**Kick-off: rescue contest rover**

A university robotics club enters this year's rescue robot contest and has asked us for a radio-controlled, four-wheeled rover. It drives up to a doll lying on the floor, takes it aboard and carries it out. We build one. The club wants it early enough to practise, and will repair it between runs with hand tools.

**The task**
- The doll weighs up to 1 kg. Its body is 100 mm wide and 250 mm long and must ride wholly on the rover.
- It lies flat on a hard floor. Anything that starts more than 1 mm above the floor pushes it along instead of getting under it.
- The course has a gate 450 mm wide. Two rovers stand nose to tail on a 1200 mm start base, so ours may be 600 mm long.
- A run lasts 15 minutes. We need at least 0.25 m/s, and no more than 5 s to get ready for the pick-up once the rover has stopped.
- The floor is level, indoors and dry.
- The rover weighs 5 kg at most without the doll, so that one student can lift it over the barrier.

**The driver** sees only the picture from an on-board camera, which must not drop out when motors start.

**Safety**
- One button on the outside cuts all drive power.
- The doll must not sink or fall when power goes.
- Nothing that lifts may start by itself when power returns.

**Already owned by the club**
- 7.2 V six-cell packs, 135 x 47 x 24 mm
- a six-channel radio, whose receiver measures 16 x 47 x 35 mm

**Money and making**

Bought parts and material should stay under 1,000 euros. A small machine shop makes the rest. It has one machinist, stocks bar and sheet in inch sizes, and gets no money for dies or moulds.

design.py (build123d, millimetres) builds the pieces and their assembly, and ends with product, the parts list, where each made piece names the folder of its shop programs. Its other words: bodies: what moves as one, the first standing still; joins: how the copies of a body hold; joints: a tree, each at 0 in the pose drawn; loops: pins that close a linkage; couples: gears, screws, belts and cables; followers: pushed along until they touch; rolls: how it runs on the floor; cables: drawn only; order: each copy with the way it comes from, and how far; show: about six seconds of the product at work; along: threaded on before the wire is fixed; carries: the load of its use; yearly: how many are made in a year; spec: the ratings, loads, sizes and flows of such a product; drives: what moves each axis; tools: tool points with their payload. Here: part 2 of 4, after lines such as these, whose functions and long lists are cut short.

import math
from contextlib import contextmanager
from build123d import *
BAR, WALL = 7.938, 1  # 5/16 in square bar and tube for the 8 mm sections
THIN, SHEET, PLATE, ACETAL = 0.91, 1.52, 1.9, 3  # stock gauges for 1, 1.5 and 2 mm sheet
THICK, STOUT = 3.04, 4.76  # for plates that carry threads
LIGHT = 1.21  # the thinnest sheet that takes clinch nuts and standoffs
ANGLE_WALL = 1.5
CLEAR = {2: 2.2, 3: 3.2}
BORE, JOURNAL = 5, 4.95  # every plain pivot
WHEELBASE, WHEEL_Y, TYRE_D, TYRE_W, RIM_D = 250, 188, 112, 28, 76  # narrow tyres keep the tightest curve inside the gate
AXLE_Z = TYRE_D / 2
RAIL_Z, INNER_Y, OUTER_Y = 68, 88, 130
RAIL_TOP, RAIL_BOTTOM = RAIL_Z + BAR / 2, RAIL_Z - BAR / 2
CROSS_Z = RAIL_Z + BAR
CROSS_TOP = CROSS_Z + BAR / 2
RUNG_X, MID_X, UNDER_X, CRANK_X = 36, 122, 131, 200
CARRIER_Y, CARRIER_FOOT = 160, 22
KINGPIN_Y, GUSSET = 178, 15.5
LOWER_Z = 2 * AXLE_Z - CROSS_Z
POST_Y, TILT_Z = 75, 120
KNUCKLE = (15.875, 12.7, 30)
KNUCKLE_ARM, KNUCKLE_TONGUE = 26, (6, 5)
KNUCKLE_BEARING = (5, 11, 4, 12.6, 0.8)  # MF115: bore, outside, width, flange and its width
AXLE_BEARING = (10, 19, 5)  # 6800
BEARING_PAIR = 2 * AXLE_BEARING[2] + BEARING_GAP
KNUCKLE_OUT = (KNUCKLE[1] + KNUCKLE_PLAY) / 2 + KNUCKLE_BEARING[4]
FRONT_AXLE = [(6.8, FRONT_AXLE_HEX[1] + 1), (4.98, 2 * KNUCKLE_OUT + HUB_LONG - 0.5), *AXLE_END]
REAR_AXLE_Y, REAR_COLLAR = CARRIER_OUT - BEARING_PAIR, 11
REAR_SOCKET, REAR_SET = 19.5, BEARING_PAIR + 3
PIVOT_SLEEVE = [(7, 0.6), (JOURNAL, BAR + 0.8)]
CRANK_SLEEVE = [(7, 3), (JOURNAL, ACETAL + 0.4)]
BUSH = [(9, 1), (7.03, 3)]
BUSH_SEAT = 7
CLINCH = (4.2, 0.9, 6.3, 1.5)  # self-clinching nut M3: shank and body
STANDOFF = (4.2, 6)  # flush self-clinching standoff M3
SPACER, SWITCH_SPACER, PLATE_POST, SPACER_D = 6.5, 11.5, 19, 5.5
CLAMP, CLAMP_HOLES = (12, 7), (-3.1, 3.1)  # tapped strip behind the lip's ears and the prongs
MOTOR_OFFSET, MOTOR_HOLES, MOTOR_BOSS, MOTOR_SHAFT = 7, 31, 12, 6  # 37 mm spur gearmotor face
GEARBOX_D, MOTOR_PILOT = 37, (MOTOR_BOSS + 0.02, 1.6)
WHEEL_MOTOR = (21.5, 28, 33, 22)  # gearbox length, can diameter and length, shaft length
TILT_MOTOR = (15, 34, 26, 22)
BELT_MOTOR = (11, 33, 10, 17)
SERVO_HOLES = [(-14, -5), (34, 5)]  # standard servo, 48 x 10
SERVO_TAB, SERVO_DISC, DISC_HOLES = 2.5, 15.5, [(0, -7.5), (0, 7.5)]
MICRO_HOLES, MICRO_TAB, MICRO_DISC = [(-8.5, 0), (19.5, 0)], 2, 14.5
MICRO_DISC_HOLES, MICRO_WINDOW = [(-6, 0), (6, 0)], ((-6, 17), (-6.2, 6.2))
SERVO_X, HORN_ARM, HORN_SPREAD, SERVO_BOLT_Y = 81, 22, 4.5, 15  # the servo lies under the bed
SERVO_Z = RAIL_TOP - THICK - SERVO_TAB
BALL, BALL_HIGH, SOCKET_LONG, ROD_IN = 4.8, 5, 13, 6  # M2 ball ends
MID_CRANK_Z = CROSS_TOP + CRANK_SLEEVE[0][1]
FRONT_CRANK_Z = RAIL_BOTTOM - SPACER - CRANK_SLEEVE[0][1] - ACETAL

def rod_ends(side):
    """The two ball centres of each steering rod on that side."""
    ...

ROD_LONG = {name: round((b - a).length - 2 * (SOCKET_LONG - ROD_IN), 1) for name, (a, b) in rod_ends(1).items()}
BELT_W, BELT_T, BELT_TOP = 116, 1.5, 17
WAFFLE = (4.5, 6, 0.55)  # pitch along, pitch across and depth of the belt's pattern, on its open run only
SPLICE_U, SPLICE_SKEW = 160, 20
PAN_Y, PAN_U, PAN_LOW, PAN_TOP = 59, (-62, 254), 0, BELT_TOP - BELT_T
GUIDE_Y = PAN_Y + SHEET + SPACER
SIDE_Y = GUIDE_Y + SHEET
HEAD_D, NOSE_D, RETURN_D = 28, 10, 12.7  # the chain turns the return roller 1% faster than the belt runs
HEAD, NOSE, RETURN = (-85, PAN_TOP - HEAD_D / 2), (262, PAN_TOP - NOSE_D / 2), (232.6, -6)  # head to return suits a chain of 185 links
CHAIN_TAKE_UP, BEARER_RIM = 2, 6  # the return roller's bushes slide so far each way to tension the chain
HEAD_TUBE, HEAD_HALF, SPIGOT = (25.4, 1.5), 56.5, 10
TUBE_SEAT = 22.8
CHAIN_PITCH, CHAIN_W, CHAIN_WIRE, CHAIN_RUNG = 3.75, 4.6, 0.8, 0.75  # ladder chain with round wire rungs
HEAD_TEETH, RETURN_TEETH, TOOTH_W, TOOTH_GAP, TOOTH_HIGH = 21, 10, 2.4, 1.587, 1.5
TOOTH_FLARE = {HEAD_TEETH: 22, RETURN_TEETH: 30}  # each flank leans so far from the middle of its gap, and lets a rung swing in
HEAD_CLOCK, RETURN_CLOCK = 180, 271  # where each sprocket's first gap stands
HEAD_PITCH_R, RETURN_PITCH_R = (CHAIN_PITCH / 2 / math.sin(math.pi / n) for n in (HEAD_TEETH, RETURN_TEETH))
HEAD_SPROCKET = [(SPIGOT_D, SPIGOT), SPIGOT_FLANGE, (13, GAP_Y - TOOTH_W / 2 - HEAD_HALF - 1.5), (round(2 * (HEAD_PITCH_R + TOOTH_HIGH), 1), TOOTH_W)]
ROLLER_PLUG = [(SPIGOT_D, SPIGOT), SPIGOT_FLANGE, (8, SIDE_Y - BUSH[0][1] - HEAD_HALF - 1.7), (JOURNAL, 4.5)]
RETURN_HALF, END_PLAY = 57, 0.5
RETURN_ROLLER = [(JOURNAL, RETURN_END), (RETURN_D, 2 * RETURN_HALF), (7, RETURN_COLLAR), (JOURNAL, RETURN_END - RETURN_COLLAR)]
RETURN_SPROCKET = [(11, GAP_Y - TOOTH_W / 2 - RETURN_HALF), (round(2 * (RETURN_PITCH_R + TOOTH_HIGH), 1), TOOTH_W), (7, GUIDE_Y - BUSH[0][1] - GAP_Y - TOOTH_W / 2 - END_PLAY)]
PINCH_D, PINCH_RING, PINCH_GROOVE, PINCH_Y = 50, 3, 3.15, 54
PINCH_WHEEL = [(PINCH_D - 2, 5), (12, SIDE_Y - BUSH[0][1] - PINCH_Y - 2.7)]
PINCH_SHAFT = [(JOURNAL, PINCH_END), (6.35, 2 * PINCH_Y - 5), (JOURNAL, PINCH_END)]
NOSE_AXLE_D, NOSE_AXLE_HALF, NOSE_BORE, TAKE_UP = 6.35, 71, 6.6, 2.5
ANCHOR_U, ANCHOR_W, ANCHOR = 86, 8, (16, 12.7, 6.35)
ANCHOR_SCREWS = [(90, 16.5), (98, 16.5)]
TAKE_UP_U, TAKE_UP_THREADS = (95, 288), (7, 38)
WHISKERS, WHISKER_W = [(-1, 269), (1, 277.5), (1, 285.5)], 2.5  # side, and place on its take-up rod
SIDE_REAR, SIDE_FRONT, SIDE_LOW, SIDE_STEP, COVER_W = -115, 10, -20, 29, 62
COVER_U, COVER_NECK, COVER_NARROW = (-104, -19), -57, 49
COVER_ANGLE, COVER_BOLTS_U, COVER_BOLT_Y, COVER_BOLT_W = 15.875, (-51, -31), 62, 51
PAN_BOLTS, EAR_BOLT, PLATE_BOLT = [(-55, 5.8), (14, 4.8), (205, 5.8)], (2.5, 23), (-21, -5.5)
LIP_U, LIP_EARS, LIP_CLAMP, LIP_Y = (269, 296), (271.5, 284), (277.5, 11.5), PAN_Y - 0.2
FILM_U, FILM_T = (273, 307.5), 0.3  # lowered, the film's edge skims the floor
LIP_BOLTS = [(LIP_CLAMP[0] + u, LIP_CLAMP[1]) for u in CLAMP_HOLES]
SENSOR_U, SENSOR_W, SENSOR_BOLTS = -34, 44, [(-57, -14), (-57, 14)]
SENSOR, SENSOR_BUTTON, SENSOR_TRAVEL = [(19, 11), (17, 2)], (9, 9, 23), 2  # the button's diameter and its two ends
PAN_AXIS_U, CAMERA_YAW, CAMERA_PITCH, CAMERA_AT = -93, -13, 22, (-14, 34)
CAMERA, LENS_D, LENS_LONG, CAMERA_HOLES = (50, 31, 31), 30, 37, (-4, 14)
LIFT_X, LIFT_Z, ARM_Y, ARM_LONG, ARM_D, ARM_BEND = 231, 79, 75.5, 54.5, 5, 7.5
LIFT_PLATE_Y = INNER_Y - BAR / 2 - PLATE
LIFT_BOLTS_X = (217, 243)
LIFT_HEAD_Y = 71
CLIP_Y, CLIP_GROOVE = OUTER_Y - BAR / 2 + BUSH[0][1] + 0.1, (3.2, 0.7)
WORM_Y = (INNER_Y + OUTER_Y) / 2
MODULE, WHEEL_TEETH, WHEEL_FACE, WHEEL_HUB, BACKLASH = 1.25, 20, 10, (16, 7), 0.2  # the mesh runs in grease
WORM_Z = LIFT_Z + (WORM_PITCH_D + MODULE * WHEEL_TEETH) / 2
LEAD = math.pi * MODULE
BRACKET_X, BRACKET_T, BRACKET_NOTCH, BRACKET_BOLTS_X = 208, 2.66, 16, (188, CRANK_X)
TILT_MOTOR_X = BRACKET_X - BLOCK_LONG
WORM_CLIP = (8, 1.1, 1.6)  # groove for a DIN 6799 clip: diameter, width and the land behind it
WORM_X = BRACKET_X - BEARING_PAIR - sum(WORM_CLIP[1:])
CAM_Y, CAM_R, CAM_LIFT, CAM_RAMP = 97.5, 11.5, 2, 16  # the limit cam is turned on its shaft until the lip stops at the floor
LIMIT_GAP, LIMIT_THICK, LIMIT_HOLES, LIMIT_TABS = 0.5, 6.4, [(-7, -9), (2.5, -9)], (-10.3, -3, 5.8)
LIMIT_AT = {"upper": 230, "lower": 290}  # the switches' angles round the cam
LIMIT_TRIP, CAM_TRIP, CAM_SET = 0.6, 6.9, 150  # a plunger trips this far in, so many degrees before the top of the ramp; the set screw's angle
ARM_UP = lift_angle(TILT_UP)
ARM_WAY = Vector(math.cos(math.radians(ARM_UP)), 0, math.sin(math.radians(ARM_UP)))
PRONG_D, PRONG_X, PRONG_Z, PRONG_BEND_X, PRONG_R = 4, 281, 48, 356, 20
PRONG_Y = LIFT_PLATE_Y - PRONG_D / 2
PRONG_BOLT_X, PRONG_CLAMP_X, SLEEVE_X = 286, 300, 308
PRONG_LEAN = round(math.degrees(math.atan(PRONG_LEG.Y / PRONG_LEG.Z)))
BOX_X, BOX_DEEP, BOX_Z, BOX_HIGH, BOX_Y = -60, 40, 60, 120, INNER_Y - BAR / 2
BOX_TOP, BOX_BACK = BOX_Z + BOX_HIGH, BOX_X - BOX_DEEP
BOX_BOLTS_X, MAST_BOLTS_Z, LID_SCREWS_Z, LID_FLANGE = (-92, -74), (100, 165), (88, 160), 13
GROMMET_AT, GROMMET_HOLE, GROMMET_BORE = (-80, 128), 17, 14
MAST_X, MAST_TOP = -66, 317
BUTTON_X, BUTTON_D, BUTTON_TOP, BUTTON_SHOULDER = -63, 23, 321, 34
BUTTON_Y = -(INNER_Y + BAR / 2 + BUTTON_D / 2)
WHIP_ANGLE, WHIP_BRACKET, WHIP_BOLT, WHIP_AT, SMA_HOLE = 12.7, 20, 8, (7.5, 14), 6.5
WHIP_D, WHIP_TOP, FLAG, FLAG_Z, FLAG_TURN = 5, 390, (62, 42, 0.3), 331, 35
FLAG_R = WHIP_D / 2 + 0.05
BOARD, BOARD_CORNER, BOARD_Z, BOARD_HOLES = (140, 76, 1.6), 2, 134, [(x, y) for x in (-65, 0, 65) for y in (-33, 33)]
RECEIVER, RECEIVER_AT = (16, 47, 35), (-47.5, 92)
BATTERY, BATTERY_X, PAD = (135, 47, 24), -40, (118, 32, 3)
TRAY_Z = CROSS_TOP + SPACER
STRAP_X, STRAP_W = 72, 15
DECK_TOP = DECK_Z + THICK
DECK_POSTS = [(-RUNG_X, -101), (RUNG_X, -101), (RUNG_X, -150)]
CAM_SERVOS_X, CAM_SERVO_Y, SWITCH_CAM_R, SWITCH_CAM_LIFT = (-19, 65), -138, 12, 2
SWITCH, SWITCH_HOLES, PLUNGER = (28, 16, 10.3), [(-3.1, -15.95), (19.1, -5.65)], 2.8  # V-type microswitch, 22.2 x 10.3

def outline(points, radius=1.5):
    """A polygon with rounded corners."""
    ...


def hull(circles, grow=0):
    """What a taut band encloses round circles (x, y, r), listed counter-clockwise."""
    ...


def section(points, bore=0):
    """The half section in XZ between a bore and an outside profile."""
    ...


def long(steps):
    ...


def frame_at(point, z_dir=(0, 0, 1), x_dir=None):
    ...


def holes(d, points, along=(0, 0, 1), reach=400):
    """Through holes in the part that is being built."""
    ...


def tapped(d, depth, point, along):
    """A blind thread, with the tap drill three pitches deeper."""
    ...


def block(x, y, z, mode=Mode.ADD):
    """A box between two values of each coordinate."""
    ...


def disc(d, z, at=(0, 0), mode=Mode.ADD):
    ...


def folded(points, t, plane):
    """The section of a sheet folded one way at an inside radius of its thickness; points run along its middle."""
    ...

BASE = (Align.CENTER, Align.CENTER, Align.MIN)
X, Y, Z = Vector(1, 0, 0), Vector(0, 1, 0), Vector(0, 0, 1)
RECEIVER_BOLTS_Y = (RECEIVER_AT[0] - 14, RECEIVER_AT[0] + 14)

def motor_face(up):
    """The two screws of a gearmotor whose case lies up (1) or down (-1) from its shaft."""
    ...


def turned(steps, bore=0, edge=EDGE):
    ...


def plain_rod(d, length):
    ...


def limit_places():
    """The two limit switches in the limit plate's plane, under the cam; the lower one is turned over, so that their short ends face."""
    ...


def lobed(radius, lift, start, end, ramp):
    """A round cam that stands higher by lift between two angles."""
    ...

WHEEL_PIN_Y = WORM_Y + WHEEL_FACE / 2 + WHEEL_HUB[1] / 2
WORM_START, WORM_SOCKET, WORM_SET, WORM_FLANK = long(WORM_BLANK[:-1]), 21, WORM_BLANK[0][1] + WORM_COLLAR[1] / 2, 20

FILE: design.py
def make_return_bearer():
    """Carries a bush of the return roller along the guide rail's slot; the front pan bolt clamps it."""
    bolt = PAN_BOLTS[-1]
    with BuildPart() as p:
        extrude(hull([(bolt[0] - CHAIN_TAKE_UP, bolt[1], 4.5), (*RETURN, BEARER_RIM), (bolt[0] + 3 * CHAIN_TAKE_UP, bolt[1], 4.5)]), SHEET, dir=Z)
        holes(BUSH_SEAT, [RETURN])
        with BuildSketch():
            with Locations(bolt):
                SlotCenterToCenter(2 * CHAIN_TAKE_UP, CLEAR[3])
        extrude(amount=SHEET, mode=Mode.SUBTRACT)
    return p.part


def make_slider_pan():
    y, top = PAN_Y - LIGHT / 2, PAN_TOP - LIGHT / 2
    with BuildPart() as p:
        extrude(folded([(-y, PAN_LOW), (-y, top), (y, top), (y, PAN_LOW)], LIGHT, Plane.YZ.offset(PAN_U[0])), PAN_U[1] - PAN_U[0], dir=X)
        chamfer(p.edges().filter_by(Axis.Y).group_by(Axis.X)[-1].group_by(Axis.Z)[0], 6)  # clears the belt's rise to the nose
        holes(CLINCH[0], [(u, 0, w) for u, w in PAN_BOLTS], Y)
    return p.part


def make_nose_lip():
    """Lies flush with the belt, between two ears that are folded down."""
    top, y, low = BELT_TOP - THIN / 2, PAN_Y - THIN / 2, LIP_CLAMP[1] - 4
    with BuildPart() as p:
        block(LIP_U, (-LIP_Y, LIP_Y), (BELT_TOP - THIN, BELT_TOP))
        fillet(p.edges().filter_by(Axis.Z).group_by(Axis.X)[-1], 1)
        for s in (-1, 1):
            block((LIP_U[0], LIP_EARS[1] + 1), sorted((s * (PAN_Y - 2.5), s * PAN_Y)), (0, BELT_TOP), Mode.SUBTRACT)
        extrude(folded([(-y, low), (-y, top), (y, top), (y, low)], THIN, Plane.YZ.offset(LIP_EARS[0])), LIP_EARS[1] - LIP_EARS[0], dir=X)
        holes(CLEAR[2], [(u, 0, w) for u, w in LIP_BOLTS], Y)
    return p.part


def make_lip_film():
    with BuildPart() as p:
        extrude(outline([(FILM_U[0], -LIP_Y), (FILM_U[1], -LIP_Y), (FILM_U[1], LIP_Y), (FILM_U[0], LIP_Y)], 2), FILM_T, dir=Z)
    return p.part


COVER_BOLTS = [(u, s * COVER_BOLT_Y) for s in (-1, 1) for u in COVER_BOLTS_U]


def make_roller_cover():
    right = [(COVER_U[0], -COVER_NARROW), (COVER_NECK, -COVER_NARROW), (COVER_NECK, -SIDE_Y - SHEET), (COVER_U[1], -SIDE_Y - SHEET)]
    with BuildPart() as p:
        extrude(outline([*right, *[(u, -y) for u, y in right[::-1]]], 1), THIN, dir=Z)
        holes(CLEAR[3], [*COVER_BOLTS, *SENSOR_BOLTS])
        block([PAN_AXIS_U + u for u in MICRO_WINDOW[1]], MICRO_WINDOW[0], (0, THIN), Mode.SUBTRACT)
        holes(CLEAR[2], [(PAN_AXIS_U, y) for y, _ in MICRO_HOLES])
    return p.part


def make_servo_frame():
    """Lies under the cover and takes the pan servo's screws."""
    with BuildPart() as p:
        with BuildSketch():
            with Locations((sum(MICRO_WINDOW[0]) / 2, 0)):
                RectangleRounded(35, 19, 2)
        extrude(amount=THICK)
        block(*MICRO_WINDOW, (0, THICK), Mode.SUBTRACT)
        holes(2, MICRO_HOLES)
    return p.part


def angle(leg, length):
    """A length of angle along x, its corner on the axis and its legs along y and z."""
    with BuildPart() as p:
        with BuildSketch(Plane.YZ):
            Polygon((0, 0), (leg, 0), (leg, ANGLE_WALL), (ANGLE_WALL, ANGLE_WALL), (ANGLE_WALL, leg), (0, leg), align=None)
        extrude(amount=length)
    return p.part


COVER_BRACKET = COVER_BOLTS_U[1] - COVER_BOLTS_U[0] + 10


def make_cover_bracket():
    with BuildPart() as p:
        add(angle(COVER_ANGLE, COVER_BRACKET))
        holes(CLEAR[3], [(x, SIDE_Y - COVER_BOLT_Y, 0) for x in (5, COVER_BRACKET - 5)])
        holes(CLEAR[3], [(x, 0, COVER_W - COVER_BOLT_W) for x in (5, COVER_BRACKET - 5)], Y)
    return p.part


def make_sensor_bracket():
    top, face = COVER_W - THIN / 2, SENSOR_U - THIN / 2
    with BuildPart() as p:
        extrude(folded([(SENSOR_BOLTS[0][0] - 5, top), (face, top), (face, SENSOR_W - 9)], THIN, Plane.XZ), 10, both=True)
        block((SENSOR_BOLTS[0][0] - 5, SENSOR_BOLTS[0][0] + 5), (-19, 19), (COVER_W - THIN, COVER_W))
        holes(CLEAR[3], SENSOR_BOLTS)
        holes(CLEAR[2], [(0, s * 5, SENSOR_W) for s in (-1, 1)], X)
    return p.part


def camera_frame():
    """The camera's middle, seen from the top of the pan servo's disc."""
    return Location((CAMERA_AT[0], 0, CAMERA_AT[1]), (0, CAMERA_PITCH, 0))


def make_camera_bracket():
    side = CAMERA[1] / 2 + SHEET / 2
    with BuildPart() as p:
        extrude(folded([(-8, SHEET / 2), (side, SHEET / 2), (side, CAMERA_AT[1] + 7)], SHEET, Plane.YZ.offset(-23)), 33, dir=X)
        holes(5, [(0, 0)])
        holes(CLEAR[2], MICRO_DISC_HOLES)
        holes(CLEAR[3], [(camera_frame() * Pos(x, 0)).position for x in CAMERA_HOLES], Y)
    return p.part


def make_rod_anchor():
    with BuildPart() as p:
        block((0, ANCHOR[0]), (0, ANCHOR[1]), (-ANCHOR[2] / 2, ANCHOR[2] / 2))
        holes(2, [(u - ANCHOR_U, w - ANCHOR_W) for u, w in ANCHOR_SCREWS])
        tapped(3, TAKE_UP_THREADS[0] + 1.5, (ANCHOR[0], NOSE[1] - ANCHOR_W, 0), -X)
    return p.part


def make_take_up_rod():
    return plain_rod(3, TAKE_UP_U[1] - TAKE_UP_U[0])


ROD_Y = GUIDE_Y - ANCHOR[2] / 2


def make_nose_axle():
    with BuildPart() as p:
        disc(NOSE_AXLE_D, (-NOSE_AXLE_HALF, NOSE_AXLE_HALF))
        holes(CLEAR[3], [(0, 0, s * ROD_Y) for s in (-1, 1)], X)
    return p.part


def tube(d, bore, half):
    with BuildPart() as p:
        disc(d, (-half, half))
        holes(bore, [(0, 0)])
    return p.part


def make_nose_roller():
    return tube(NOSE_D, NOSE_BORE, PAN_Y - END_PLAY)


def make_roller_tube():
    with BuildPart() as p:
        add(tube(HEAD_TUBE[0], HEAD_TUBE[0] - 2 * HEAD_TUBE[1], HEAD_HALF))
        for z in (-HEAD_HALF, HEAD_HALF - SPIGOT - 1):
            disc(TUBE_SEAT, (z, z + SPIGOT + 1), mode=Mode.SUBTRACT)
    return p.part


def make_roller_sleeve():
    return tube(HEAD_D, HEAD_TUBE[0], BELT_W / 2)


def make_roller_plug():
    return turned(ROLLER_PLUG)


def make_return_roller():
    return turned(RETURN_ROLLER)


def gap_floor(pitch_r):
    """The centre of a tooth gap's round bottom."""
    return pitch_r - 0.45 + TOOTH_GAP / 2


def tooth_gaps(teeth, pitch_r, z):
    """Cuts the flared, round-bottomed gaps of a ladder chain sprocket; the first lies on x."""
    mouth = (TOOTH_W, 0, TOOTH_GAP / 2 + TOOTH_W * math.sin(math.radians(TOOTH_FLARE[teeth])))
    with Locations(*[Rot(0, 0, k * 360 / teeth) * Pos(gap_floor(pitch_r), 0, z) for k in range(teeth)]):
        add(Solid.extrude(hull([(0, 0, TOOTH_GAP / 2), mouth]).face(), Z * TOOTH_W), mode=Mode.SUBTRACT)


HEAD_SET = long(HEAD_SPROCKET[:2]) + HEAD_SPROCKET[2][1] / 2
RETURN_SET = RETURN_SPROCKET[0][1] / 2


def make_head_sprocket():
    with BuildPart() as p:
        add(turned(HEAD_SPROCKET, MOTOR_SHAFT))
        tooth_gaps(HEAD_TEETH, HEAD_PITCH_R, long(HEAD_SPROCKET[:3]))
        holes(3, [(4, 0, HEAD_SET)], X, 8)
    return p.part


def make_return_sprocket():
    with BuildPart() as p:
        add(turned(RETURN_SPROCKET, BORE))
        tooth_gaps(RETURN_TEETH, RETURN_PITCH_R, RETURN_SPROCKET[0][1])
        holes(2.5, [(4, 0, RETURN_SET)], X, 8)
    return p.part


PINCH_SET = 10


def make_pinch_wheel():
    with BuildPart() as p:
        add(turned(PINCH_WHEEL, BORE))
        with BuildSketch(Plane.XY.offset((PINCH_WHEEL[0][1] - PINCH_GROOVE) / 2)):
            Circle(PINCH_D / 2)
            Circle(PINCH_D / 2 - PINCH_RING, mode=Mode.SUBTRACT)
        extrude(amount=PINCH_GROOVE, mode=Mode.SUBTRACT)
        holes(3, [(4, 0, PINCH_SET)], X, 8)
    return p.part


def make_pinch_shaft():
    return turned(PINCH_SHAFT)


def make_pinch_ring():
    with BuildPart() as p:
        Torus((PINCH_D - PINCH_RING) / 2, PINCH_RING / 2)
    return p.part


def waffle(start, rows, columns):
    """The slab that leaves rows of shallow four-sided dimples in the belt's top, from u = start rearward."""
    along, across, depth = WAFFLE
    at = lambda i, j, w=BELT_TOP - 0.02: (start - i * along, w, (j - columns / 2) * across)
    face = lambda *points: Face(Wire.make_polygon(points))
    faces = []
    for i in range(rows):
        for j in range(columns):
            rim = [at(i, j), at(i + 1, j), at(i + 1, j + 1), at(i, j + 1)]
            faces += [face(rim[k - 1], rim[k], at(i + 0.5, j + 0.5, BELT_TOP - depth)) for k in range(4)]
    corners = [(0, 0), (rows, 0), (rows, columns), (0, columns)]
    for (i0, j0), (i1, j1) in zip(corners, corners[1:] + corners[:1]):
        count = abs(i1 - i0 + j1 - j0)
        faces.append(face(*[at(i0 + (i1 - i0) * k / count, j0 + (j1 - j0) * k / count) for k in range(count + 1)], at(i1, j1, BELT_TOP + 1), at(i0, j0, BELT_TOP + 1)))
    return Solid(Shell([*faces, face(*[at(i, j, BELT_TOP + 1) for i, j in corners])])).fix()


def make_belt():
    rollers = [(*HEAD, HEAD_D / 2), (*RETURN, RETURN_D / 2), (*NOSE, NOSE_D / 2)]
    with BuildPart() as p:
        extrude(hull(rollers, BELT_T) - hull(rollers), BELT_W / 2, both=True)
        with Locations(Location((SPLICE_U, BELT_TOP, 0), (0, -SPLICE_SKEW, 0))):
            Box(0.6, 1.4, 2 * BELT_W, mode=Mode.SUBTRACT)
        add(waffle(NOSE[0] - 1, round((NOSE[0] - COVER_U[1] + 15) / WAFFLE[0]), int(BELT_W / WAFFLE[1])), mode=Mode.SUBTRACT, clean=False)
    return p.part


def chain_rungs():
    """The rungs that sit in the two sprockets, and those of the strands between them."""
    way = Vector(RETURN) - Vector(HEAD)
    wrap = math.degrees(math.acos((HEAD_PITCH_R - RETURN_PITCH_R) / way.length))

    def seated(centre, r, teeth, clock, middle, half):
        gaps = [(X * r).rotate(Axis.Z, clock + k * 360 / teeth) for k in range(teeth)]
        return [Vector(centre) + gap for gap in sorted(gaps, key=lambda gap: gap.get_signed_angle(middle)) if gap.get_angle(middle) < half + 180 / teeth]

    def strand(a, b):
        links = round((b - a).length / CHAIN_PITCH)
        return [a + (b - a) * k / links for k in range(1, links)]

    rear = seated(HEAD, HEAD_PITCH_R, HEAD_TEETH, HEAD_CLOCK, -way, 180 - wrap)
    front = seated(RETURN, RETURN_PITCH_R, RETURN_TEETH, RETURN_CLOCK, way, wrap)
    return [*rear, *strand(rear[-1], front[0]), *front, *strand(front[-1], rear[0])]


def make_drive_chain():
    wheels = [(*HEAD, HEAD_PITCH_R), (*RETURN, RETURN_PITCH_R)]
    with BuildPart() as p:
        for z in (-CHAIN_W / 2, CHAIN_W / 2 - CHAIN_WIRE):
            extrude(Pos(0, 0, z) * (hull(wheels, CHAIN_WIRE / 2) - hull(wheels, -CHAIN_WIRE / 2)), CHAIN_WIRE, dir=Z)
        with Locations(*chain_rungs()):
            Cylinder(CHAIN_RUNG / 2, CHAIN_W - CHAIN_WIRE)
    return p.part


def make_whisker():
    """A cable tie round a take-up rod, its tail along x."""
    with BuildPart() as p:
        disc(4.6, (0, WHISKER_W))
        block((1.8, 5.5), (-1.8, 1.8), (0, WHISKER_W))
        block((5, 24), (-0.6, 0.6), (0, WHISKER_W))
        holes(3, [(0, 0)])
    return p.part


# ================================================================ Rear box, mast, decks
def make_control_box():
    """An upright tray, open to the rear, on the chassis's coordinates."""
    t, face, inset = LIGHT, BOX_X - LIGHT / 2, 2.5 * LIGHT
    with BuildPart() as p:
        extrude(folded([(BOX_BACK, t / 2 - BOX_Y), (face, t / 2 - BOX_Y), (face, BOX_Y - t / 2), (BOX_BACK, BOX_Y - t / 2)], t, Plane.XY.offset(BOX_Z + inset)), BOX_HIGH - 2 * inset, dir=Z)
        extrude(folded([(BOX_BACK, BOX_Z + t / 2), (face, BOX_Z + t / 2), (face, BOX_TOP - t / 2), (BOX_BACK, BOX_TOP - t / 2)], t, Plane.XZ), BOX_Y - inset, both=True)
        holes(CLEAR[3], [*[(x, 0, RAIL_Z) for x in BOX_BOLTS_X], *[(MAST_X, 0, z) for z in MAST_BOLTS_Z], *[(LID_SCREW_X, 0, z) for z in LID_SCREWS_Z]], Y)
        holes(GROMMET_HOLE, [(GROMMET_AT[0], 0, GROMMET_AT[1])], Y)
        holes(STANDOFF[0], [(BOX_X, y, BOARD_Z + z) for y, z in BOARD_HOLES], X)
    return p.part


LID_SCREW_X = BOX_BACK + 7.5


def make_box_lid():
    """Carries nothing; with it off, the fuse and every socket face the hand."""
    t = LIGHT
    y, back = BOX_Y - 1.5 * t, BOX_BACK + t / 2
    with BuildPart() as p:
        extrude(folded([(BOX_BACK + LID_FLANGE, -y), (back, -y), (back, y), (BOX_BACK + LID_FLANGE, y)], t, Plane.XY.offset(BOX_Z + 15)), BOX_HIGH - 15 - t - 0.4, dir=Z)
        block((BOX_BACK, BOX_BACK + t), (4 - y, y - 4), (BOX_Z + t + 0.4, BOX_Z + 15))
        for s in (-1, 1):
            block((BOX_BACK + 8, BOX_X), sorted((s * (y - 2), s * BOX_Y)), (GROMMET_AT[1] - 14, GROMMET_AT[1] + 14), Mode.SUBTRACT)
        holes(CLINCH[0], [(LID_SCREW_X, 0, z) for z in LID_SCREWS_Z], Y)
    return p.part


def make_relay_board():
    with BuildPart() as p:
        with BuildSketch():
            RectangleRounded(BOARD[0], BOARD[1], BOARD_CORNER)
        extrude(amount=BOARD[2])
        holes(CLEAR[3], BOARD_HOLES)
    return p.part


def make_whip_bracket():
    with BuildPart() as p:
        add(angle(WHIP_ANGLE, WHIP_BRACKET))
        holes(SMA_HOLE, [(WHIP_AT[1], WHIP_AT[0], 0)])  # SMA bulkhead socket
        holes(CLEAR[3], [(BAR / 2, 0, WHIP_BOLT)], Y)
    return p.part


def make_flag():
    """Its sleeve is rolled round the whip, which stands on the z axis."""
    r, t = FLAG_R, FLAG[2]
    with BuildPart() as p:
        with BuildSketch():
            Circle(r + t)
            Circle(r, mode=Mode.SUBTRACT)
            Rectangle(WHIP_D, WHIP_D, align=(Align.MIN, Align.MAX), mode=Mode.SUBTRACT)
            with Locations((0, -r)):
                Rectangle(FLAG[0], t, align=(Align.MIN, Align.MAX))
        extrude(amount=FLAG[1])
    return p.part


def switch_places():
    """The tilt and belt microswitches on the switch plate, each with its plunger's tip at its cam."""
    reach, z = SWITCH_CAM_R + 0.2, DECK_TOP + SWITCH_SPACER + SWITCH[2] / 2
    return [frame_at((CAM_SERVOS_X[0] + reach, CAM_SERVO_Y, z), Z, Y), frame_at((CAM_SERVOS_X[1] - reach, CAM_SERVO_Y, z), -Z, Y)]


def on_switch_plate():
    """Where the servos' and the switches' screws stand."""
    servos = [(x - b, CAM_SERVO_Y + a) for x in CAM_SERVOS_X for a, b in SERVO_HOLES]
    switches = [tuple((place * Pos(x, y)).position)[:2] for place in switch_places() for x, y in SWITCH_HOLES]
    return servos, switches


def make_switch_plate():
    rear, front, low, high = CAM_SERVOS_X[0], CAM_SERVOS_X[1], CAM_SERVO_Y - 10.3, CAM_SERVO_Y + 30.3
    corners = [(-35, -158), (front + 10, -158), (front + 10, low), (front - 10.3, low), (front - 10.3, high), (front + 4, high), (front + 4, -96),
               (-RUNG_X - 5, -96), (-RUNG_X - 5, high), (rear + 10.3, high), (rear + 10.3, low), (-35, low)]
    with BuildPart() as p:
        extrude(outline(corners, 0.6), THICK, dir=Z)
        holes(CLEAR[3], DECK_POSTS)
        holes(3, sum(on_switch_plate(), []))
    return p.part


def make_switch_cam():
    with BuildPart() as p:
        extrude(lobed(SWITCH_CAM_R, SWITCH_CAM_LIFT, 30, 75, 25), ACETAL, dir=Z)
        holes(6, [(0, 0)])
        holes(CLEAR[2], [*DISC_HOLES, *[(s * 6.5, t * 4) for s in (-1, 1) for t in (-1, 1)]])
    return p.part


TRAY_BOLTS = [(s * RUNG_X, y) for s in (-1, 1) for y in (INNER_Y, OUTER_Y)]


def make_battery_tray():
    near = [(-RUNG_X - 5, INNER_Y - 4.5), (RUNG_X + 8, INNER_Y - 4.5), (RUNG_X + 14, WORM_Y - PAD[1] / 2), (92, WORM_Y - PAD[1] / 2)]
    with BuildPart() as p:
        extrude(outline([*near, *[(x, 2 * WORM_Y - y) for x, y in near[::-1]]], 2), SHEET, dir=Z)
        holes(CLEAR[3], TRAY_BOLTS)
    return p.part


def make_receiver_plate():
    with BuildPart() as p:
        extrude(outline([(-20, -4), (20, -4), (20, 44), (-20, 44)], 2), SHEET, dir=Z)
        holes(CLEAR[3], [(y - RECEIVER_AT[0], 0) for y in RECEIVER_BOLTS_Y])
    return p.part


# ================================================================ Bought units
def gearmotor(gearbox, can_d, can):
    """The shaft stands on the origin along z; the case lies toward y."""
    centre = (0, MOTOR_OFFSET)
    with BuildPart() as p:
        disc(GEARBOX_D, (-gearbox, 0), centre)
        chamfer(p.edges().filter_by(GeomType.CIRCLE), 0.6)
        disc(can_d, (-gearbox - can + 2, -gearbox), centre)
        disc(can_d - 1.5, (-gearbox - can, -gearbox - can + 2), centre)
        disc(8, (-gearbox - can - 1.5, -gearbox - can), centre)
        for s in (-1, 1):
            block((s * 10 - 1.4, s * 10 + 1.4), (MOTOR_OFFSET - 0.25, MOTOR_OFFSET + 0.25), (-gearbox - can - 3, -gearbox - can))
        disc(MOTOR_BOSS, (0, 1.5))
        disc(MOTOR_SHAFT + 0.04, (-8, 2), mode=Mode.SUBTRACT)
        for at in motor_face(1):
            disc(3, (-7, 0), at, Mode.SUBTRACT)
    return p.part


def motor_shaft(length):
    with BuildPart() as p:
        disc(MOTOR_SHAFT - 0.02, (-8, length))
        block((MOTOR_SHAFT / 2 - 0.5, MOTOR_SHAFT), (-3, 3), (3, length), Mode.SUBTRACT)
    return p.part


def make_wheel_motor():
    return gearmotor(*WHEEL_MOTOR[:3])


def make_wheel_motor_shaft():
    return motor_shaft(WHEEL_MOTOR[3])


def make_tilt_motor():
    gearbox, can_d = TILT_MOTOR[:2]
    with BuildPart() as p:
        add(gearmotor(*TILT_MOTOR[:3]))
        disc(can_d + 2, (-gearbox - 3, -gearbox - 1), (0, MOTOR_OFFSET))  # the crimped rim of the can
    return p.part


def make_tilt_motor_shaft():
    return motor_shaft(TILT_MOTOR[3])


def make_belt_motor():
    return gearmotor(*BELT_MOTOR[:3])


def make_belt_motor_shaft():
    return motor_shaft(BELT_MOTOR[3])


def make_servo():
    """The output stands on the origin; z = 0 is the underside of the tabs."""
    with BuildPart() as p:
        with BuildSketch(Plane.XY.offset(-26)):
            with Locations((10, 0)):
                RectangleRounded(40, 20, 1.5)
        extrude(amount=36)
        for z in (-21, -3):
            with BuildSketch(Plane.XY.offset(z)):
                with Locations((10, 0)):
                    Rectangle(44, 24)
                    RectangleRounded(39.4, 19.4, 1.2, mode=Mode.SUBTRACT)
            extrude(amount=0.4, mode=Mode.SUBTRACT)
        block((-17.5, 37.5), (-8.5, 8.5), (0, SERVO_TAB))
        extrude(Pos(0, 0, 10) * hull([(0, 0, 7), (14, 0, 4.5)]), 1.5, dir=Z)
        holes(CLEAR[3], [(x, s * y) for x, y in SERVO_HOLES for s in (-1, 1)])
        disc(6.05, (4, 12), mode=Mode.SUBTRACT)
    return p.part


def servo_output(d, top, spline, pattern):
    with BuildPart() as p:
        disc(spline, (4, top - 3))
        disc(d, (top - 3, top))
        disc(spline - 1.2, (top, top + 1.4))
        holes(2, pattern)
    return p.part


def make_servo_output():
    return servo_output(20, SERVO_DISC, 6, DISC_HOLES)


def make_micro_servo():
    with BuildPart() as p:
        block((-5.75, 16.75), (-6, 6), (-15.5, 6.5))
        block((-10.5, 21.5), (-6, 6), (0, MICRO_TAB))
        extrude(Pos(0, 0, 6.5) * hull([(0, 0, 5.7), (6, 0, 2.6)]), 4, dir=Z)
        holes(CLEAR[2], MICRO_HOLES)
        disc(4.85, (4, 11), mode=Mode.SUBTRACT)
    return p.part


def make_micro_servo_output():
    return servo_output(17, MICRO_DISC, 4.8, MICRO_DISC_HOLES)


def make_microswitch():
    """The plunger's tip is the origin and points along y."""
    with BuildPart() as p:
        with BuildSketch():
            with Locations((8, -PLUNGER - SWITCH[1] / 2)):
                RectangleRounded(*SWITCH[:2], 2.8)
        extrude(amount=SWITCH[2] / 2, both=True)
        for y in (-8, -13.5):
            block((22, 28), (y - 0.25, y + 0.25), (-2.4, 2.4))
        holes(CLEAR[3], SWITCH_HOLES)
        block((-1.45, 1.45), (-8.4, 0), (-2.15, 2.15), Mode.SUBTRACT)
    return p.part


def plunger(width, high, length):
    with BuildPart() as p:
        extrude(hull([(0, -width / 2, width / 2), (0, width / 2 - length, width / 2)]), high / 2, both=True)
    return p.part


def make_microswitch_plunger():
    return plunger(2.8, 4.2, 6)


def make_limit_switch():
    """Subminiature microswitch, holes 9.5 apart; the plunger's tip is the origin and points along y."""
    with BuildPart() as p:
        block((-12, 7.5), (-11.5, -1.8), (-LIMIT_THICK / 2, LIMIT_THICK / 2))
        for x in LIMIT_TABS:
            block((x - 0.25, x + 0.25), (-15, -11.5), (-1.1, 1.1))
        holes(2.35, LIMIT_HOLES)
        block((-1.05, 1.05), (-6.2, 0), (-1.5, 1.5), Mode.SUBTRACT)
    return p.part


def make_limit_plunger():
    return plunger(2, 2.9, 4.5)


def make_camera():
    length, width, high = CAMERA
    with BuildPart() as p:
        Box(*CAMERA)
        fillet(p.edges().filter_by(Axis.X), 1.5)
        with Locations(frame_at((length / 2, 0, 0), X)):
            add(turned([(22, 3), (LENS_D - 2, 7), (LENS_D - 4, 2), (LENS_D - 1, 8), (LENS_D - 4, 2), (LENS_D - 2, 6), (LENS_D, LENS_LONG - 28)]))
        with Locations(frame_at((length / 2 + LENS_LONG, 0, 0), -X)):
            Cylinder(LENS_D / 2 - 1.5, 1.5, align=BASE, mode=Mode.SUBTRACT)
        for x in CAMERA_HOLES:
            holes(3, [(x, width / 2, 0)], Y, 12)
        disc(4, (high / 2 - 3, high / 2), (9 - length / 2, 0), Mode.SUBTRACT)
        with Locations(frame_at((-length / 2, 0, 5), X)):
            Cylinder(3, 6, align=BASE, mode=Mode.SUBTRACT)
    return p.part


def make_video_plug():
    return turned([(6, 5), (9.5, 3), (12, 9), (8, 4)], edge=0)


def make_load_sensor():
    with BuildPart() as p:
        add(turned(SENSOR))
        disc(SENSOR_BUTTON[0] + 0.1, (SENSOR_BUTTON[1] - SENSOR_TRAVEL, long(SENSOR)), mode=Mode.SUBTRACT)
        for s in (-1, 1):
            disc(2, (0, 6), (0, s * 5), Mode.SUBTRACT)
    return p.part


def make_sensor_button():
    with BuildPart() as p:
        disc(SENSOR_BUTTON[0], SENSOR_BUTTON[1:])
        fillet(p.edges().sort_by(Axis.Z)[-1], 1.5)
    return p.part


def make_transmitter():
    with BuildPart() as p:
        block((-11, 11), (-22, 22), (0, 30))
        for y in (-24, 22):
            block((-13, 13), (y, y + 2), (0, 33))
        for z in (7, 20):
            block((9.5, 11), (-22, 22), (z, z + 6), Mode.SUBTRACT)
        with Locations(*[frame_at((x, -24, z), -Y) for x in (-8, 8) for z in (5, 27)]):
            Cylinder(2, 1.2, align=BASE)
    return p.part


def make_cell_case():
    with BuildPart() as p:
        Box(76, 18, 64, align=BASE)
        fillet(p.edges(), 2)
        with BuildSketch(Plane.XZ.offset(-3)):
            with Locations((0, 32)):
                Rectangle(80, 68)
                RectangleRounded(75, 63, 1.5, mode=Mode.SUBTRACT)
        extrude(amount=0.5, mode=Mode.SUBTRACT)
    return p.part


def cased(x, y, z, radius=1.5):
    with BuildPart() as p:
        Box(x, y, z, align=BASE)
        fillet(p.edges().filter_by(Axis.Z), radius)
    return p.part


def make_receiver():
    with BuildPart() as p:
        add(cased(*RECEIVER))
        block((-5, 5), (-RECEIVER[1] / 2, 6 - RECEIVER[1] / 2), (RECEIVER[2] - 5, RECEIVER[2]), Mode.SUBTRACT)
    return p.part


def make_wheel_controller():
    with BuildPart() as p:
        add(cased(42, 30, 14))
        for k in range(-3, 4):
            block((k * 4 - 0.6, k * 4 + 0.6), (-10, 10), (14, 20))
    return p.part


def make_belt_controller():
    return cased(28, 20, 10)


def make_power_plug():
    with BuildPart() as p:
        add(cased(26, 13, 9, 1))
        block((-6, 7), (-2, 2), (9, 11))
    return p.part


def make_camera_plug():
    return cased(10, 24, 9, 1)


def make_camera_fuse():
    return cased(6, 14, 4)


def make_battery():
    with BuildPart() as p:
        with BuildSketch(Plane.YZ):
            SlotOverall(*BATTERY[1:])
        extrude(amount=BATTERY[0])
        fillet(p.edges().group_by(Axis.X)[0] + p.edges().group_by(Axis.X)[-1], 4)
    return p.part


def make_battery_pad():
    with BuildPart() as p:
        Box(*PAD, align=BASE)
    return p.part


def band(circles, t, width):
    with BuildPart() as p:
        extrude(hull(circles, t) - hull(circles), width, dir=Z)
    return p.part


def make_battery_strap():
    r, y, low = BATTERY[2] / 2, (BATTERY[1] - BATTERY[2]) / 2, -BATTERY[2] / 2 - PAD[2] - SHEET
    corner = 0.1
    return band([(y, 0, r), (-y, 0, r), (-PAD[1] / 2, low + corner, corner), (PAD[1] / 2, low + corner, corner)], 0.8, STRAP_W)


def make_mast_tape():
    return band([(x * BAR / 2, y * BAR / 2, 0.02) for x, y in ((1, 1), (-1, 1), (-1, -1), (1, -1))], 0.5, 14)

def make_button_tie():
    """Round the mast, which stands on the origin, and the stop button."""
    half = BAR / 2
    with BuildPart() as p:
        add(band([(half, half, 0.02), (-half, half, 0.02), (BUTTON_X - MAST_X, BUTTON_Y + INNER_Y, BUTTON_D / 2)], 1, 3.6))
        block((-half - 1, 0), (half + 0.5, half + 5), (0, 3.6))
        block((-half - 1, -half + 0.2), (half + 5, half + 36), (0, 3.6))
    return p.part


def make_stop_button():
    """z = 0 is the top of its cap."""
    with BuildPart() as p:
        disc(BUTTON_D, (-BUTTON_SHOULDER, -8))
        disc(14, (-48, -BUTTON_SHOULDER))
        for s in (-1, 1):
            block((s * 4 - 0.3, s * 4 + 0.3), (-1.5, 1.5), (-55, -48))
        disc(BUTTON_D - 2.8, (-15, -8), mode=Mode.SUBTRACT)
    return p.part


def make_stop_cap():
    with BuildPart() as p:
        disc(BUTTON_D - 3, (-12, 0))
        fillet(p.edges().sort_by(Axis.Z)[-1], 2.5)
    return p.part


def make_whip_socket():
    """SMA bulkhead socket; z = 0 is the panel's top."""
    with BuildPart() as p:
        disc(6.35, (-ANGLE_WALL, 9))
        with BuildSketch(Plane.XY.offset(-ANGLE_WALL - 2)):
            RegularPolygon(4, 6, major_radius=False, rotation=30)
        extrude(amount=2)
        disc(4.5, (-12, -ANGLE_WALL))
    return p.part


def make_socket_nut():
    return make_nut(6.35, 8, 2)


def make_whip():
    with BuildPart() as p:
        disc(8, (0, 8))
        disc(WHIP_D, (8, WHIP_TOP - MAST_TOP - 4))
        fillet(p.edges().sort_by(Axis.Z)[-1], 2)
        disc(6.35, (0, 5), mode=Mode.SUBTRACT)
    return p.part


def make_grommet():
    lip = GROMMET_HOLE + 2
    return turned([(lip, 1.5), (GROMMET_HOLE, LIGHT), (lip, 1.5)], GROMMET_BORE)


# ================================================================ Standard parts
def make_screw(d, length):
    """ISO 7045."""
    head, high = {2: (4, 1.6), 3: (5.6, 2.4)}[d]
    with BuildPart() as p:
        revolve(section([(d / 2 - 0.2, -length), (d / 2, 0.2 - length), (d / 2, 0), (head / 2, 0), (head / 2, 0.45 * high), (0.3 * head, high)]), Axis.Z)
        with Locations((0, 0, high)):
            Box(0.5 * head, 0.12 * head, high, mode=Mode.SUBTRACT)
            Box(0.12 * head, 0.5 * head, high, mode=Mode.SUBTRACT)
    return p.part


def make_nut(d, flats, high, collar=0):
    with BuildPart() as p:
        with BuildSketch():
            RegularPolygon(flats / 2, 6, major_radius=False)
        extrude(amount=high)
        if collar:
            disc(flats - 0.5, (high, high + collar))
        holes(d, [(0, 0)])
    return p.part


def make_set_screw(d, length):
    with BuildPart() as p:
        disc(d, (-length, 0))
        with BuildSketch():
            RegularPolygon(d / 4, 6, major_radius=False)
        extrude(amount=-1.2, mode=Mode.SUBTRACT)
    return p.part


def make_clinch_nut():
    with BuildPart() as p:
        disc(CLINCH[0], (-CLINCH[1], 0))
        disc(CLINCH[2], (0, CLINCH[3]))
        holes(3, [(0, 0)])
    return p.part


def make_clip(groove, outside, t):
    with BuildPart() as p:
        add(turned([(outside, t)], groove, 0))
        block((0, outside), (-0.42 * groove, 0.42 * groove), (0, t), Mode.SUBTRACT)
    return p.part


def make_flanged_ring():
    bore, outside, width, flange, rim = KNUCKLE_BEARING
    with BuildPart() as p:
        add(turned([(flange, rim), (outside, width - rim)], 7, 0))
        disc(9.04, (0.98, width - 0.98), mode=Mode.SUBTRACT)
    return p.part


def make_inner_ring():
    return turned([(6.9, 1), (9, KNUCKLE_BEARING[2] - 2), (6.9, 1)], KNUCKLE_BEARING[0], 0)


# ================================================================ Where each copy stands, and the order in which it goes in
PLACES, BODIES, JOINS, STEPS = {}, {"frame": []}, [], [[]]
SIDES = {-1: "right", 1: "left"}
FLOOR = Location()


def copy(piece, place, body="frame"):
    PLACES.setdefault(piece, []).append(place)
    name = f"{piece}-{len(PLACES[piece])}"
    BODIES.setdefault(body, []).append(name)
    return name


def turned_by(place, way):
    return (place * Location(way)).position - place.position


def put(way, *copies, on=FLOOR, travel=40, **more):
    """One step of the assembly; gives back what it was given."""
    STEPS[-1].append({"put": list(copies), "from": [round(v, 5) for v in turned_by(on, Vector(way))], "travel": travel, **more} if way else {"put": list(copies), **more})
    return copies[0] if len(copies) == 1 else copies


@contextmanager
def aside(group):
    """What is put inside this block is built on the bench first."""
    STEPS.append([])
    yield
    steps = STEPS.pop()
    STEPS[-1].append({"group": group, "steps": steps})


def join(how, first, *others):
    JOINS.extend([first, other, how] for other in others)


def screws(d, length, points, way, grip=0, body="frame", on=FLOOR, nut="Nut"):
    """Pan head screws whose heads look toward way, with nuts at the far end of a grip."""
    way = Vector(way)
    put(way, *[copy(f"Screw M{d}x{length}", on * frame_at(p, way), body) for p in points], on=on, travel=length + 1)
    if grip:
        put(-way, *[copy(f"{nut} M{d}", on * frame_at(Vector(p) - way * grip, -way), body) for p in points], on=on, travel=round(length - grip + 1, 1))


def upright(x, side, y, z, t):
    """A plate of thickness t drawn in x and z, whose face nearer the middle lies at y on that side."""
    return frame_at((x, side * y + (t if side > 0 else 0), z), -Y)


def across(x, side, z):
    """A bar that runs outward on that side."""
    return frame_at((x, 0, z), Z, side * Y)


def outward(x, side, y, z, x_dir=X):
    """A round piece whose z axis points outward from y on that side."""
    return frame_at((x, side * y, z), side * Y, x_dir)


def inward(x, side, y, z, x_dir=X):
    return frame_at((x, side * y, z), -side * Y, x_dir)


def set_screw(place, z, tip, body, d=3, length=3):
    """A set screw on the x side of a hub, its tip at that radius."""
    put(X, copy(f"Set screw M{d}x{length}", place * frame_at((tip + length, 0, z), X), body), on=place, travel=length + 2)


def fit_bush(place, plate, body="frame"):
    """A bush pressed in along its z, whose flange ends on the place's origin."""
    join("press", plate, put(-Z, copy("Bush", place * Pos(0, 0, -BUSH[0][1]), body), on=place))


def fit_ladders():
    put(None, *[copy(f"Inner rail {name}", Pos(0, s * INNER_Y, RAIL_Z)) for s, name in SIDES.items()], *[copy("Outer rail", Pos(0, s * OUTER_Y, RAIL_Z)) for s in SIDES])
    put(Z, copy("Rear bar", across(-RUNG_X, 1, CROSS_Z)), copy("Middle bar", across(MID_X, 1, CROSS_Z)),
        *[copy(f"Carrier rung {name}", across(RUNG_X, s, CROSS_Z)) for s, name in SIDES.items()], *[copy("Upper arm", across(WHEELBASE, s, CROSS_Z)) for s in SIDES])
    corners = [(x, -y) for x, y in TRAY_BOLTS] + [(x, s * INNER_Y) for x in (MID_X, WHEELBASE) for s in SIDES]
    screws(3, 20, [(x, y, CROSS_TOP) for x, y in corners], Z, 2 * BAR)
    put(Z, *[copy("Spacer", Pos(x, y, CROSS_TOP)) for x, y in TRAY_BOLTS])
    put(Z, copy("Battery tray", Pos(0, 0, TRAY_Z)))
    screws(3, 30, [(x, y, TRAY_Z + SHEET) for x, y in TRAY_BOLTS], Z, SHEET + SPACER + 2 * BAR, nut="Lock nut")
    put(-Z, *[copy("Axle post", frame_at((WHEELBASE, s * OUTER_Y, LOWER_Z + BAR / 2), Y, Z)) for s in SIDES])
    screws(3, 25, [(WHEELBASE, s * OUTER_Y, CROSS_TOP) for s in SIDES], Z)
    put(Z, *[copy("Pivot post", frame_at((MID_X, s * POST_Y, CROSS_TOP), Y, Z)) for s in SIDES])
    screws(3, 16, [(MID_X, s * POST_Y, RAIL_TOP) for s in SIDES], -Z)
    fit_gussets(MID_X, 1, POST_Y, CROSS_Z, -1)


def fit_gussets(x, face, y, z, lean):
    """On the front (1) or rear (-1) face of a post and its bar, leaning outward (1) or inward (-1)."""
    near = x + face * BAR / 2
    put(face * X, *[copy("Gusset", frame_at((near + face * SHEET * (s * lean != face), s * y, z), s * lean * X, s * lean * Y)) for s in SIDES])
    points = [(x + BAR / 2 + SHEET * (face > 0), s * (y + lean * a), z + b) for s in SIDES for a, b in ((GUSSET, 0), (0, GUSSET))]
    screws(2, 12, points, X, BAR + SHEET)


def lift_head(s):
    return outward(LIFT_X, s, LIFT_HEAD_Y, LIFT_Z, ARM_WAY)


def fit_lift(s):
    side, body, outer_y = SIDES[s], "lift crank", OUTER_Y - BAR / 2
    with aside(f"{side} bearing plate"):
        fit_bush(inward(LIFT_X, s, outer_y, LIFT_Z), put(None, copy("Bearing plate", upright(LIFT_X, s, outer_y - PLATE, LIFT_Z, PLATE))))
    put(Z, f"@{side} bearing plate")
    screws(3, 14, [(x, s * (OUTER_Y + BAR / 2), RAIL_Z) for x in LIFT_BOLTS_X], s * Y, BAR + PLATE)
    with aside(f"{side} prong plate"):
        fit_bush(outward(LIFT_X, s, LIFT_PLATE_Y, LIFT_Z), put(None, copy("Prong plate", upright(LIFT_X, s, LIFT_PLATE_Y, LIFT_Z, PLATE))))
        down = Vector(0, -s * math.sin(math.radians(PRONG_LEAN)), -math.cos(math.radians(PRONG_LEAN)))
        place = frame_at((PRONG_X, s * PRONG_Y, PRONG_Z), X.cross(down), X)
        rod = put(-s * Y, copy(f"Prong {side}", place))
        screws(2, 8, [(PRONG_BOLT_X, s * (PRONG_Y - PRONG_D / 2), PRONG_Z)], -s * Y, PRONG_D + PLATE)
        put(-s * Y, copy("Clamp plate", inward(PRONG_CLAMP_X, s, PRONG_Y - PRONG_D / 2, PRONG_Z, Z)))
        screws(2, 10, [(PRONG_CLAMP_X, s * (LIFT_PLATE_Y + PLATE), PRONG_Z + z) for z in CLAMP_HOLES], s * Y)
        join("crimp", rod, put(None, copy("Prong sleeve", place * Pos(SLEEVE_X - PRONG_X, 0, 0)), in_place="threaded"))  # shrunk on with heat
    put(-s * Y, f"@{side} prong plate", travel=40)
    if s > 0:
        fit_limit_switches()
    screws(3, 14, [(x, s * LIFT_PLATE_Y, RAIL_Z) for x in LIFT_BOLTS_X], -s * Y, 0 if s > 0 else BAR + PLATE)
    if s > 0:
        wheel, cam = outward(LIFT_X, s, WORM_Y - WHEEL_FACE / 2, LIFT_Z, ARM_WAY), upright(LIFT_X, s, CAM_Y, LIFT_Z, STOUT)
        put(Z, copy("Worm wheel", wheel, body), copy("Limit cam", cam, body))
    shaft = put(-s * Y, copy("Lift shaft", lift_head(s), body), travel=62)
    put(Z, copy("E-clip", outward(LIFT_X, s, CLIP_Y + 0.05, LIFT_Z, -Z), body), travel=10)
    if s > 0:
        join("press", shaft, put(ARM_WAY, copy("Cross pin", frame_at(Vector(LIFT_X, WHEEL_PIN_Y, LIFT_Z) - ARM_WAY * WHEEL_HUB[0] / 2, ARM_WAY), body)))
        set_screw(cam * Rot(0, 0, CAM_SET), STOUT / 2, JOURNAL / 2, body, 2.5, 8)


def fit_limit_switches():
    y = INNER_Y + BAR / 2
    plane = upright(LIFT_X, 1, y + STOUT, LIFT_Z, LIMIT_THICK / 2)
    with aside("limit switches"):
        put(None, copy("Limit plate", upright(LIFT_X, 1, y, LIFT_Z, STOUT)))
        for place, name, pressed in zip(limit_places(), LIMIT_AT, (LIMIT_TRIP, 0)):
            put(Y, copy("Limit switch", plane * place), copy("Limit plunger", plane * place * Pos(0, -pressed), f"{name} limit plunger"))
            points = [(plane * place * Pos(*hole)).position for hole in LIMIT_HOLES]
            screws(2, 10, [(p.X, y + STOUT + LIMIT_THICK, p.Z) for p in points], Y)
    put(None, "@limit switches", path=[[0, 2, 0], [0, 0, -40]])


def bolt_bracket(x, *places):
    screws(3, 14, [(x, y, RAIL_TOP + BRACKET_T) for y in places], Z, BAR + BRACKET_T)


def fit_motor_bracket():
    """The left front crank's pivot is its second bolt; the rear two follow the linkage."""
    put(Z, copy("Motor bracket", Pos(BRACKET_X, WORM_Y, RAIL_TOP)))
    bolt_bracket(CRANK_X, INNER_Y)


def press_bearings(shaft, place, body):
    """Two bearings and their spacer, pressed by the inner rings onto a journal that begins at the place's origin; gives the outer rings."""
    outers = []
    for z in (BEARING_PAIR - AXLE_BEARING[2], 0):
        outer, inner = put(-Z, copy("Axle bearing outer", place * Pos(0, 0, z)), copy("Axle bearing inner", place * Pos(0, 0, z), body), on=place)
        join("press", inner, shaft)
        outers.append(outer)
        if z:
            put(-Z, copy("Inner spacer", place * Pos(0, 0, AXLE_BEARING[2]), body), on=place)
    return outers


def fit_worm():
    """The worm is turned so that its groove lies over the wheel's topmost tooth."""
    tooth = (90 - ARM_UP + 180 / WHEEL_TEETH) % (360 / WHEEL_TEETH) - 180 / WHEEL_TEETH
    groove_x = LIFT_X + tooth / 360 * WHEEL_TEETH * LEAD
    spin = Rot(0, 0, -360 * (groove_x - WORM_X - WORM_START) / LEAD)
    face, worm = frame_at((TILT_MOTOR_X, WORM_Y, WORM_Z), X, -Z), frame_at((WORM_X, WORM_Y, WORM_Z), X, -Z) * spin
    with aside("tilt drive"):
        housing = put(None, copy("Bearing block", face * Rot(0, 0, 90) * Pos(0, MOTOR_OFFSET)))
        with aside("worm"):
            outers = press_bearings(put(None, copy("Worm", worm, "worm")), worm * Pos(0, 0, sum(WORM_CLIP[1:])), "worm")
            put(-X, copy("Worm clip", worm * Pos(0, 0, WORM_CLIP[2]), "worm"), on=worm, travel=15)
        put(X, "@worm")
        join("glue", housing, *outers)  # bearing retainer
        put(-X, copy("Tilt motor", face * Rot(0, 0, 90)), copy("Tilt motor shaft", face * spin, "worm"))
        set_screw(worm, WORM_SET, MOTOR_SHAFT / 2 - 0.5, "worm", length=4)
    put(Z, "@tilt drive")
    screws(3, 25, [(BRACKET_X + BRACKET_T, WORM_Y + y, WORM_Z + z) for y, z in motor_face(1)], X)


def fit_rear_drive(s):
    body, face_y = f"rear {SIDES[s]} wheel", CARRIER_Y - BAR / 2
    axle = outward(0, s, REAR_AXLE_Y, AXLE_Z, -Z)
    with aside(f"{SIDES[s]} drive"):
        carrier = put(None, copy("Wheel carrier", outward(0, s, face_y, AXLE_Z, -s * X)))
        with aside(f"{SIDES[s]} axle"):
            outers = press_bearings(put(None, copy("Rear axle", axle, body)), axle, body)
        put(s * Y, f"@{SIDES[s]} axle")
        join("glue", carrier, *outers)  # bearing retainer
        put(-s * Y, copy("Wheel motor", outward(0, s, face_y, AXLE_Z, s * X)), copy("Wheel motor shaft", outward(0, s, face_y, AXLE_Z, -Z), body))
        screws(3, 12, [(x, s * (face_y + BAR), AXLE_Z + z) for x, z in motor_face(-1)], s * Y)
        set_screw(axle, REAR_SET, MOTOR_SHAFT / 2 - 0.5, body, length=4)
    put(-Z, f"@{SIDES[s]} drive")
    screws(3, 16, [(x, s * CARRIER_Y, CROSS_TOP) for x in (-RUNG_X, RUNG_X)], Z)


def fit_knuckle(s):
    body, wheel = f"{SIDES[s]} knuckle", f"front {SIDES[s]} wheel"
    with aside(body):
        knuckle = put(None, copy("Knuckle", frame_at((WHEELBASE, s * KINGPIN_Y, AXLE_Z), s * Z, X), body))
        for way in (-1, 1):
            place = frame_at((WHEELBASE, s * (KINGPIN_Y + way * KNUCKLE_OUT), AXLE_Z), -way * s * Y)
            join("press", knuckle, put(way * s * Y, copy("Knuckle bearing outer", place, body), copy("Knuckle bearing inner", place, wheel))[0])
            if way < 0:
                put(s * Y, copy("Bearing spacer", place * Pos(0, 0, KNUCKLE_BEARING[2]), wheel))
        put(-s * Y, copy("Front axle", outward(WHEELBASE, s, KINGPIN_Y - KNUCKLE_OUT - FRONT_AXLE[0][1], AXLE_Z), wheel))
        sleeves = [frame_at((WHEELBASE, s * KINGPIN_Y, AXLE_Z + way * KNUCKLE[2] / 2), way * Z) for way in (1, -1)]
        for place in sleeves:
            put(Z, copy("Pivot sleeve", place, body), on=place)
    put(-Z, f"@{body}")
    put(-Z, copy("Lower arm", across(WHEELBASE, s, LOWER_Z)))
    screws(3, 16, [(WHEELBASE, s * OUTER_Y, LOWER_Z - BAR / 2)], -Z)
    for place in sleeves:
        screws(3, 16, [(0, 0, long(PIVOT_SLEEVE))], Z, body=body, on=place)


def build_rod(s, name, bodies):
    """A rod with its two ball ends, set to length on the bench; gives its group."""
    body, ends = f"{SIDES[s]} {name}", rod_ends(s)[name]
    way = (ends[1] - ends[0]).normalized()
    up = (Z - way * way.Z).normalized()
    with aside(body):
        put(None, copy(name.capitalize(), frame_at((ends[0] + ends[1]) / 2 - way * (ROD_LONG[name] / 2), way), body))
        for end, sign, holder in zip(ends, (1, -1), bodies):
            put(-sign * way, copy("Link socket", frame_at(end, up, sign * way), body), copy("Link ball", Pos(end), holder))
    return f"@{body}"


def bolt_ball(point, body, under=ACETAL):
    screws(2, 12 if under == ACETAL else 16, [point + Z * 1.9], Z, 1.9 + BALL_HIGH + under, body)


def fit_steering_servo():
    servo, horn = frame_at((SERVO_X, 0, SERVO_Z), Z, Y), Pos(SERVO_X, 0, SERVO_Z)
    with aside("steering servo"):
        put(None, copy("Servo plate", Pos(SERVO_X, 0, RAIL_TOP - THICK)))
        put(-Z, copy("Servo", servo), copy("Servo output", horn, "steering horn"))
        screws(3, 6, [(*hole, 0) for hole in SERVO_HOLES], -Z, on=servo)
        put(Z, copy("Steering horn", horn * Pos(0, 0, SERVO_DISC), "steering horn"))
        screws(2, 6, [(*hole, SERVO_DISC + ACETAL) for hole in DISC_HOLES], Z, body="steering horn", on=horn)
    put(-Z, "@steering servo")
    screws(3, 16, [(MID_X, s * SERVO_BOLT_Y, CROSS_TOP) for s in SIDES], Z, BAR + THICK, nut="Lock nut")


def fit_linkage(s):
    side, ends = SIDES[s], rod_ends(s)
    mid, front, knuckle = f"{side} middle crank", f"{side} front crank", f"{side} knuckle"
    put(Z, copy("Crank sleeve", Pos(MID_X, s * OUTER_Y, CROSS_TOP)))
    put(Z, copy("Bell crank", Location((MID_X, s * OUTER_Y, MID_CRANK_Z), (0, 0, 90 if s > 0 else 180)), mid))
    top = CROSS_TOP + long(CRANK_SLEEVE)
    put(Z, copy("Washer M3", Pos(MID_X, s * OUTER_Y, top)))
    screws(3, 30, [(MID_X, s * OUTER_Y, top + 0.5)], Z, top + 0.5 - RAIL_BOTTOM, nut="Lock nut")
    put(Z, build_rod(s, "cross rod", ("steering horn", mid)))
    bolt_ball(ends["cross rod"][0], "steering horn")
    bolt_ball(ends["cross rod"][1], mid)
    tie_rod = build_rod(s, "tie rod", (front, knuckle))
    with aside(front):
        put(None, copy("Front crank", frame_at((CRANK_X, s * OUTER_Y, FRONT_CRANK_Z + ACETAL * (s < 0)), s * Z), front))
        put(Z, tie_rod)
        bolt_ball(ends["tie rod"][0], front)
        put(Z, copy("Crank sleeve", frame_at((CRANK_X, s * OUTER_Y, RAIL_BOTTOM - SPACER), -Z)))
        put(Z, copy("Spacer", Pos(CRANK_X, s * OUTER_Y, RAIL_BOTTOM - SPACER)))
    put(-X, f"@{front}", travel=30)
    put(Z, copy("Screw M3x30", Pos(CRANK_X, s * OUTER_Y, RAIL_TOP + BRACKET_T * (s > 0))), travel=31)
    low = frame_at((CRANK_X, s * OUTER_Y, RAIL_BOTTOM - SPACER - long(CRANK_SLEEVE)), -Z)
    put(-Z, copy("Washer M3", low))
    put(-Z, copy("Lock nut M3", low * Pos(0, 0, 0.5)))
    bolt_ball(ends["tie rod"][1], knuckle, KNUCKLE_TONGUE[1])
    put(Z, build_rod(s, "drag link", (mid, front)))
    bolt_ball(ends["drag link"][0], mid)
    bolt_ball(ends["drag link"][1], front)
    put(-Z, copy("Under rung", across(UNDER_X, s, RAIL_Z - BAR)))
    screws(3, 20, [(UNDER_X, s * y, RAIL_Z - 1.5 * BAR) for y in (INNER_Y, OUTER_Y)], -Z, 2 * BAR)
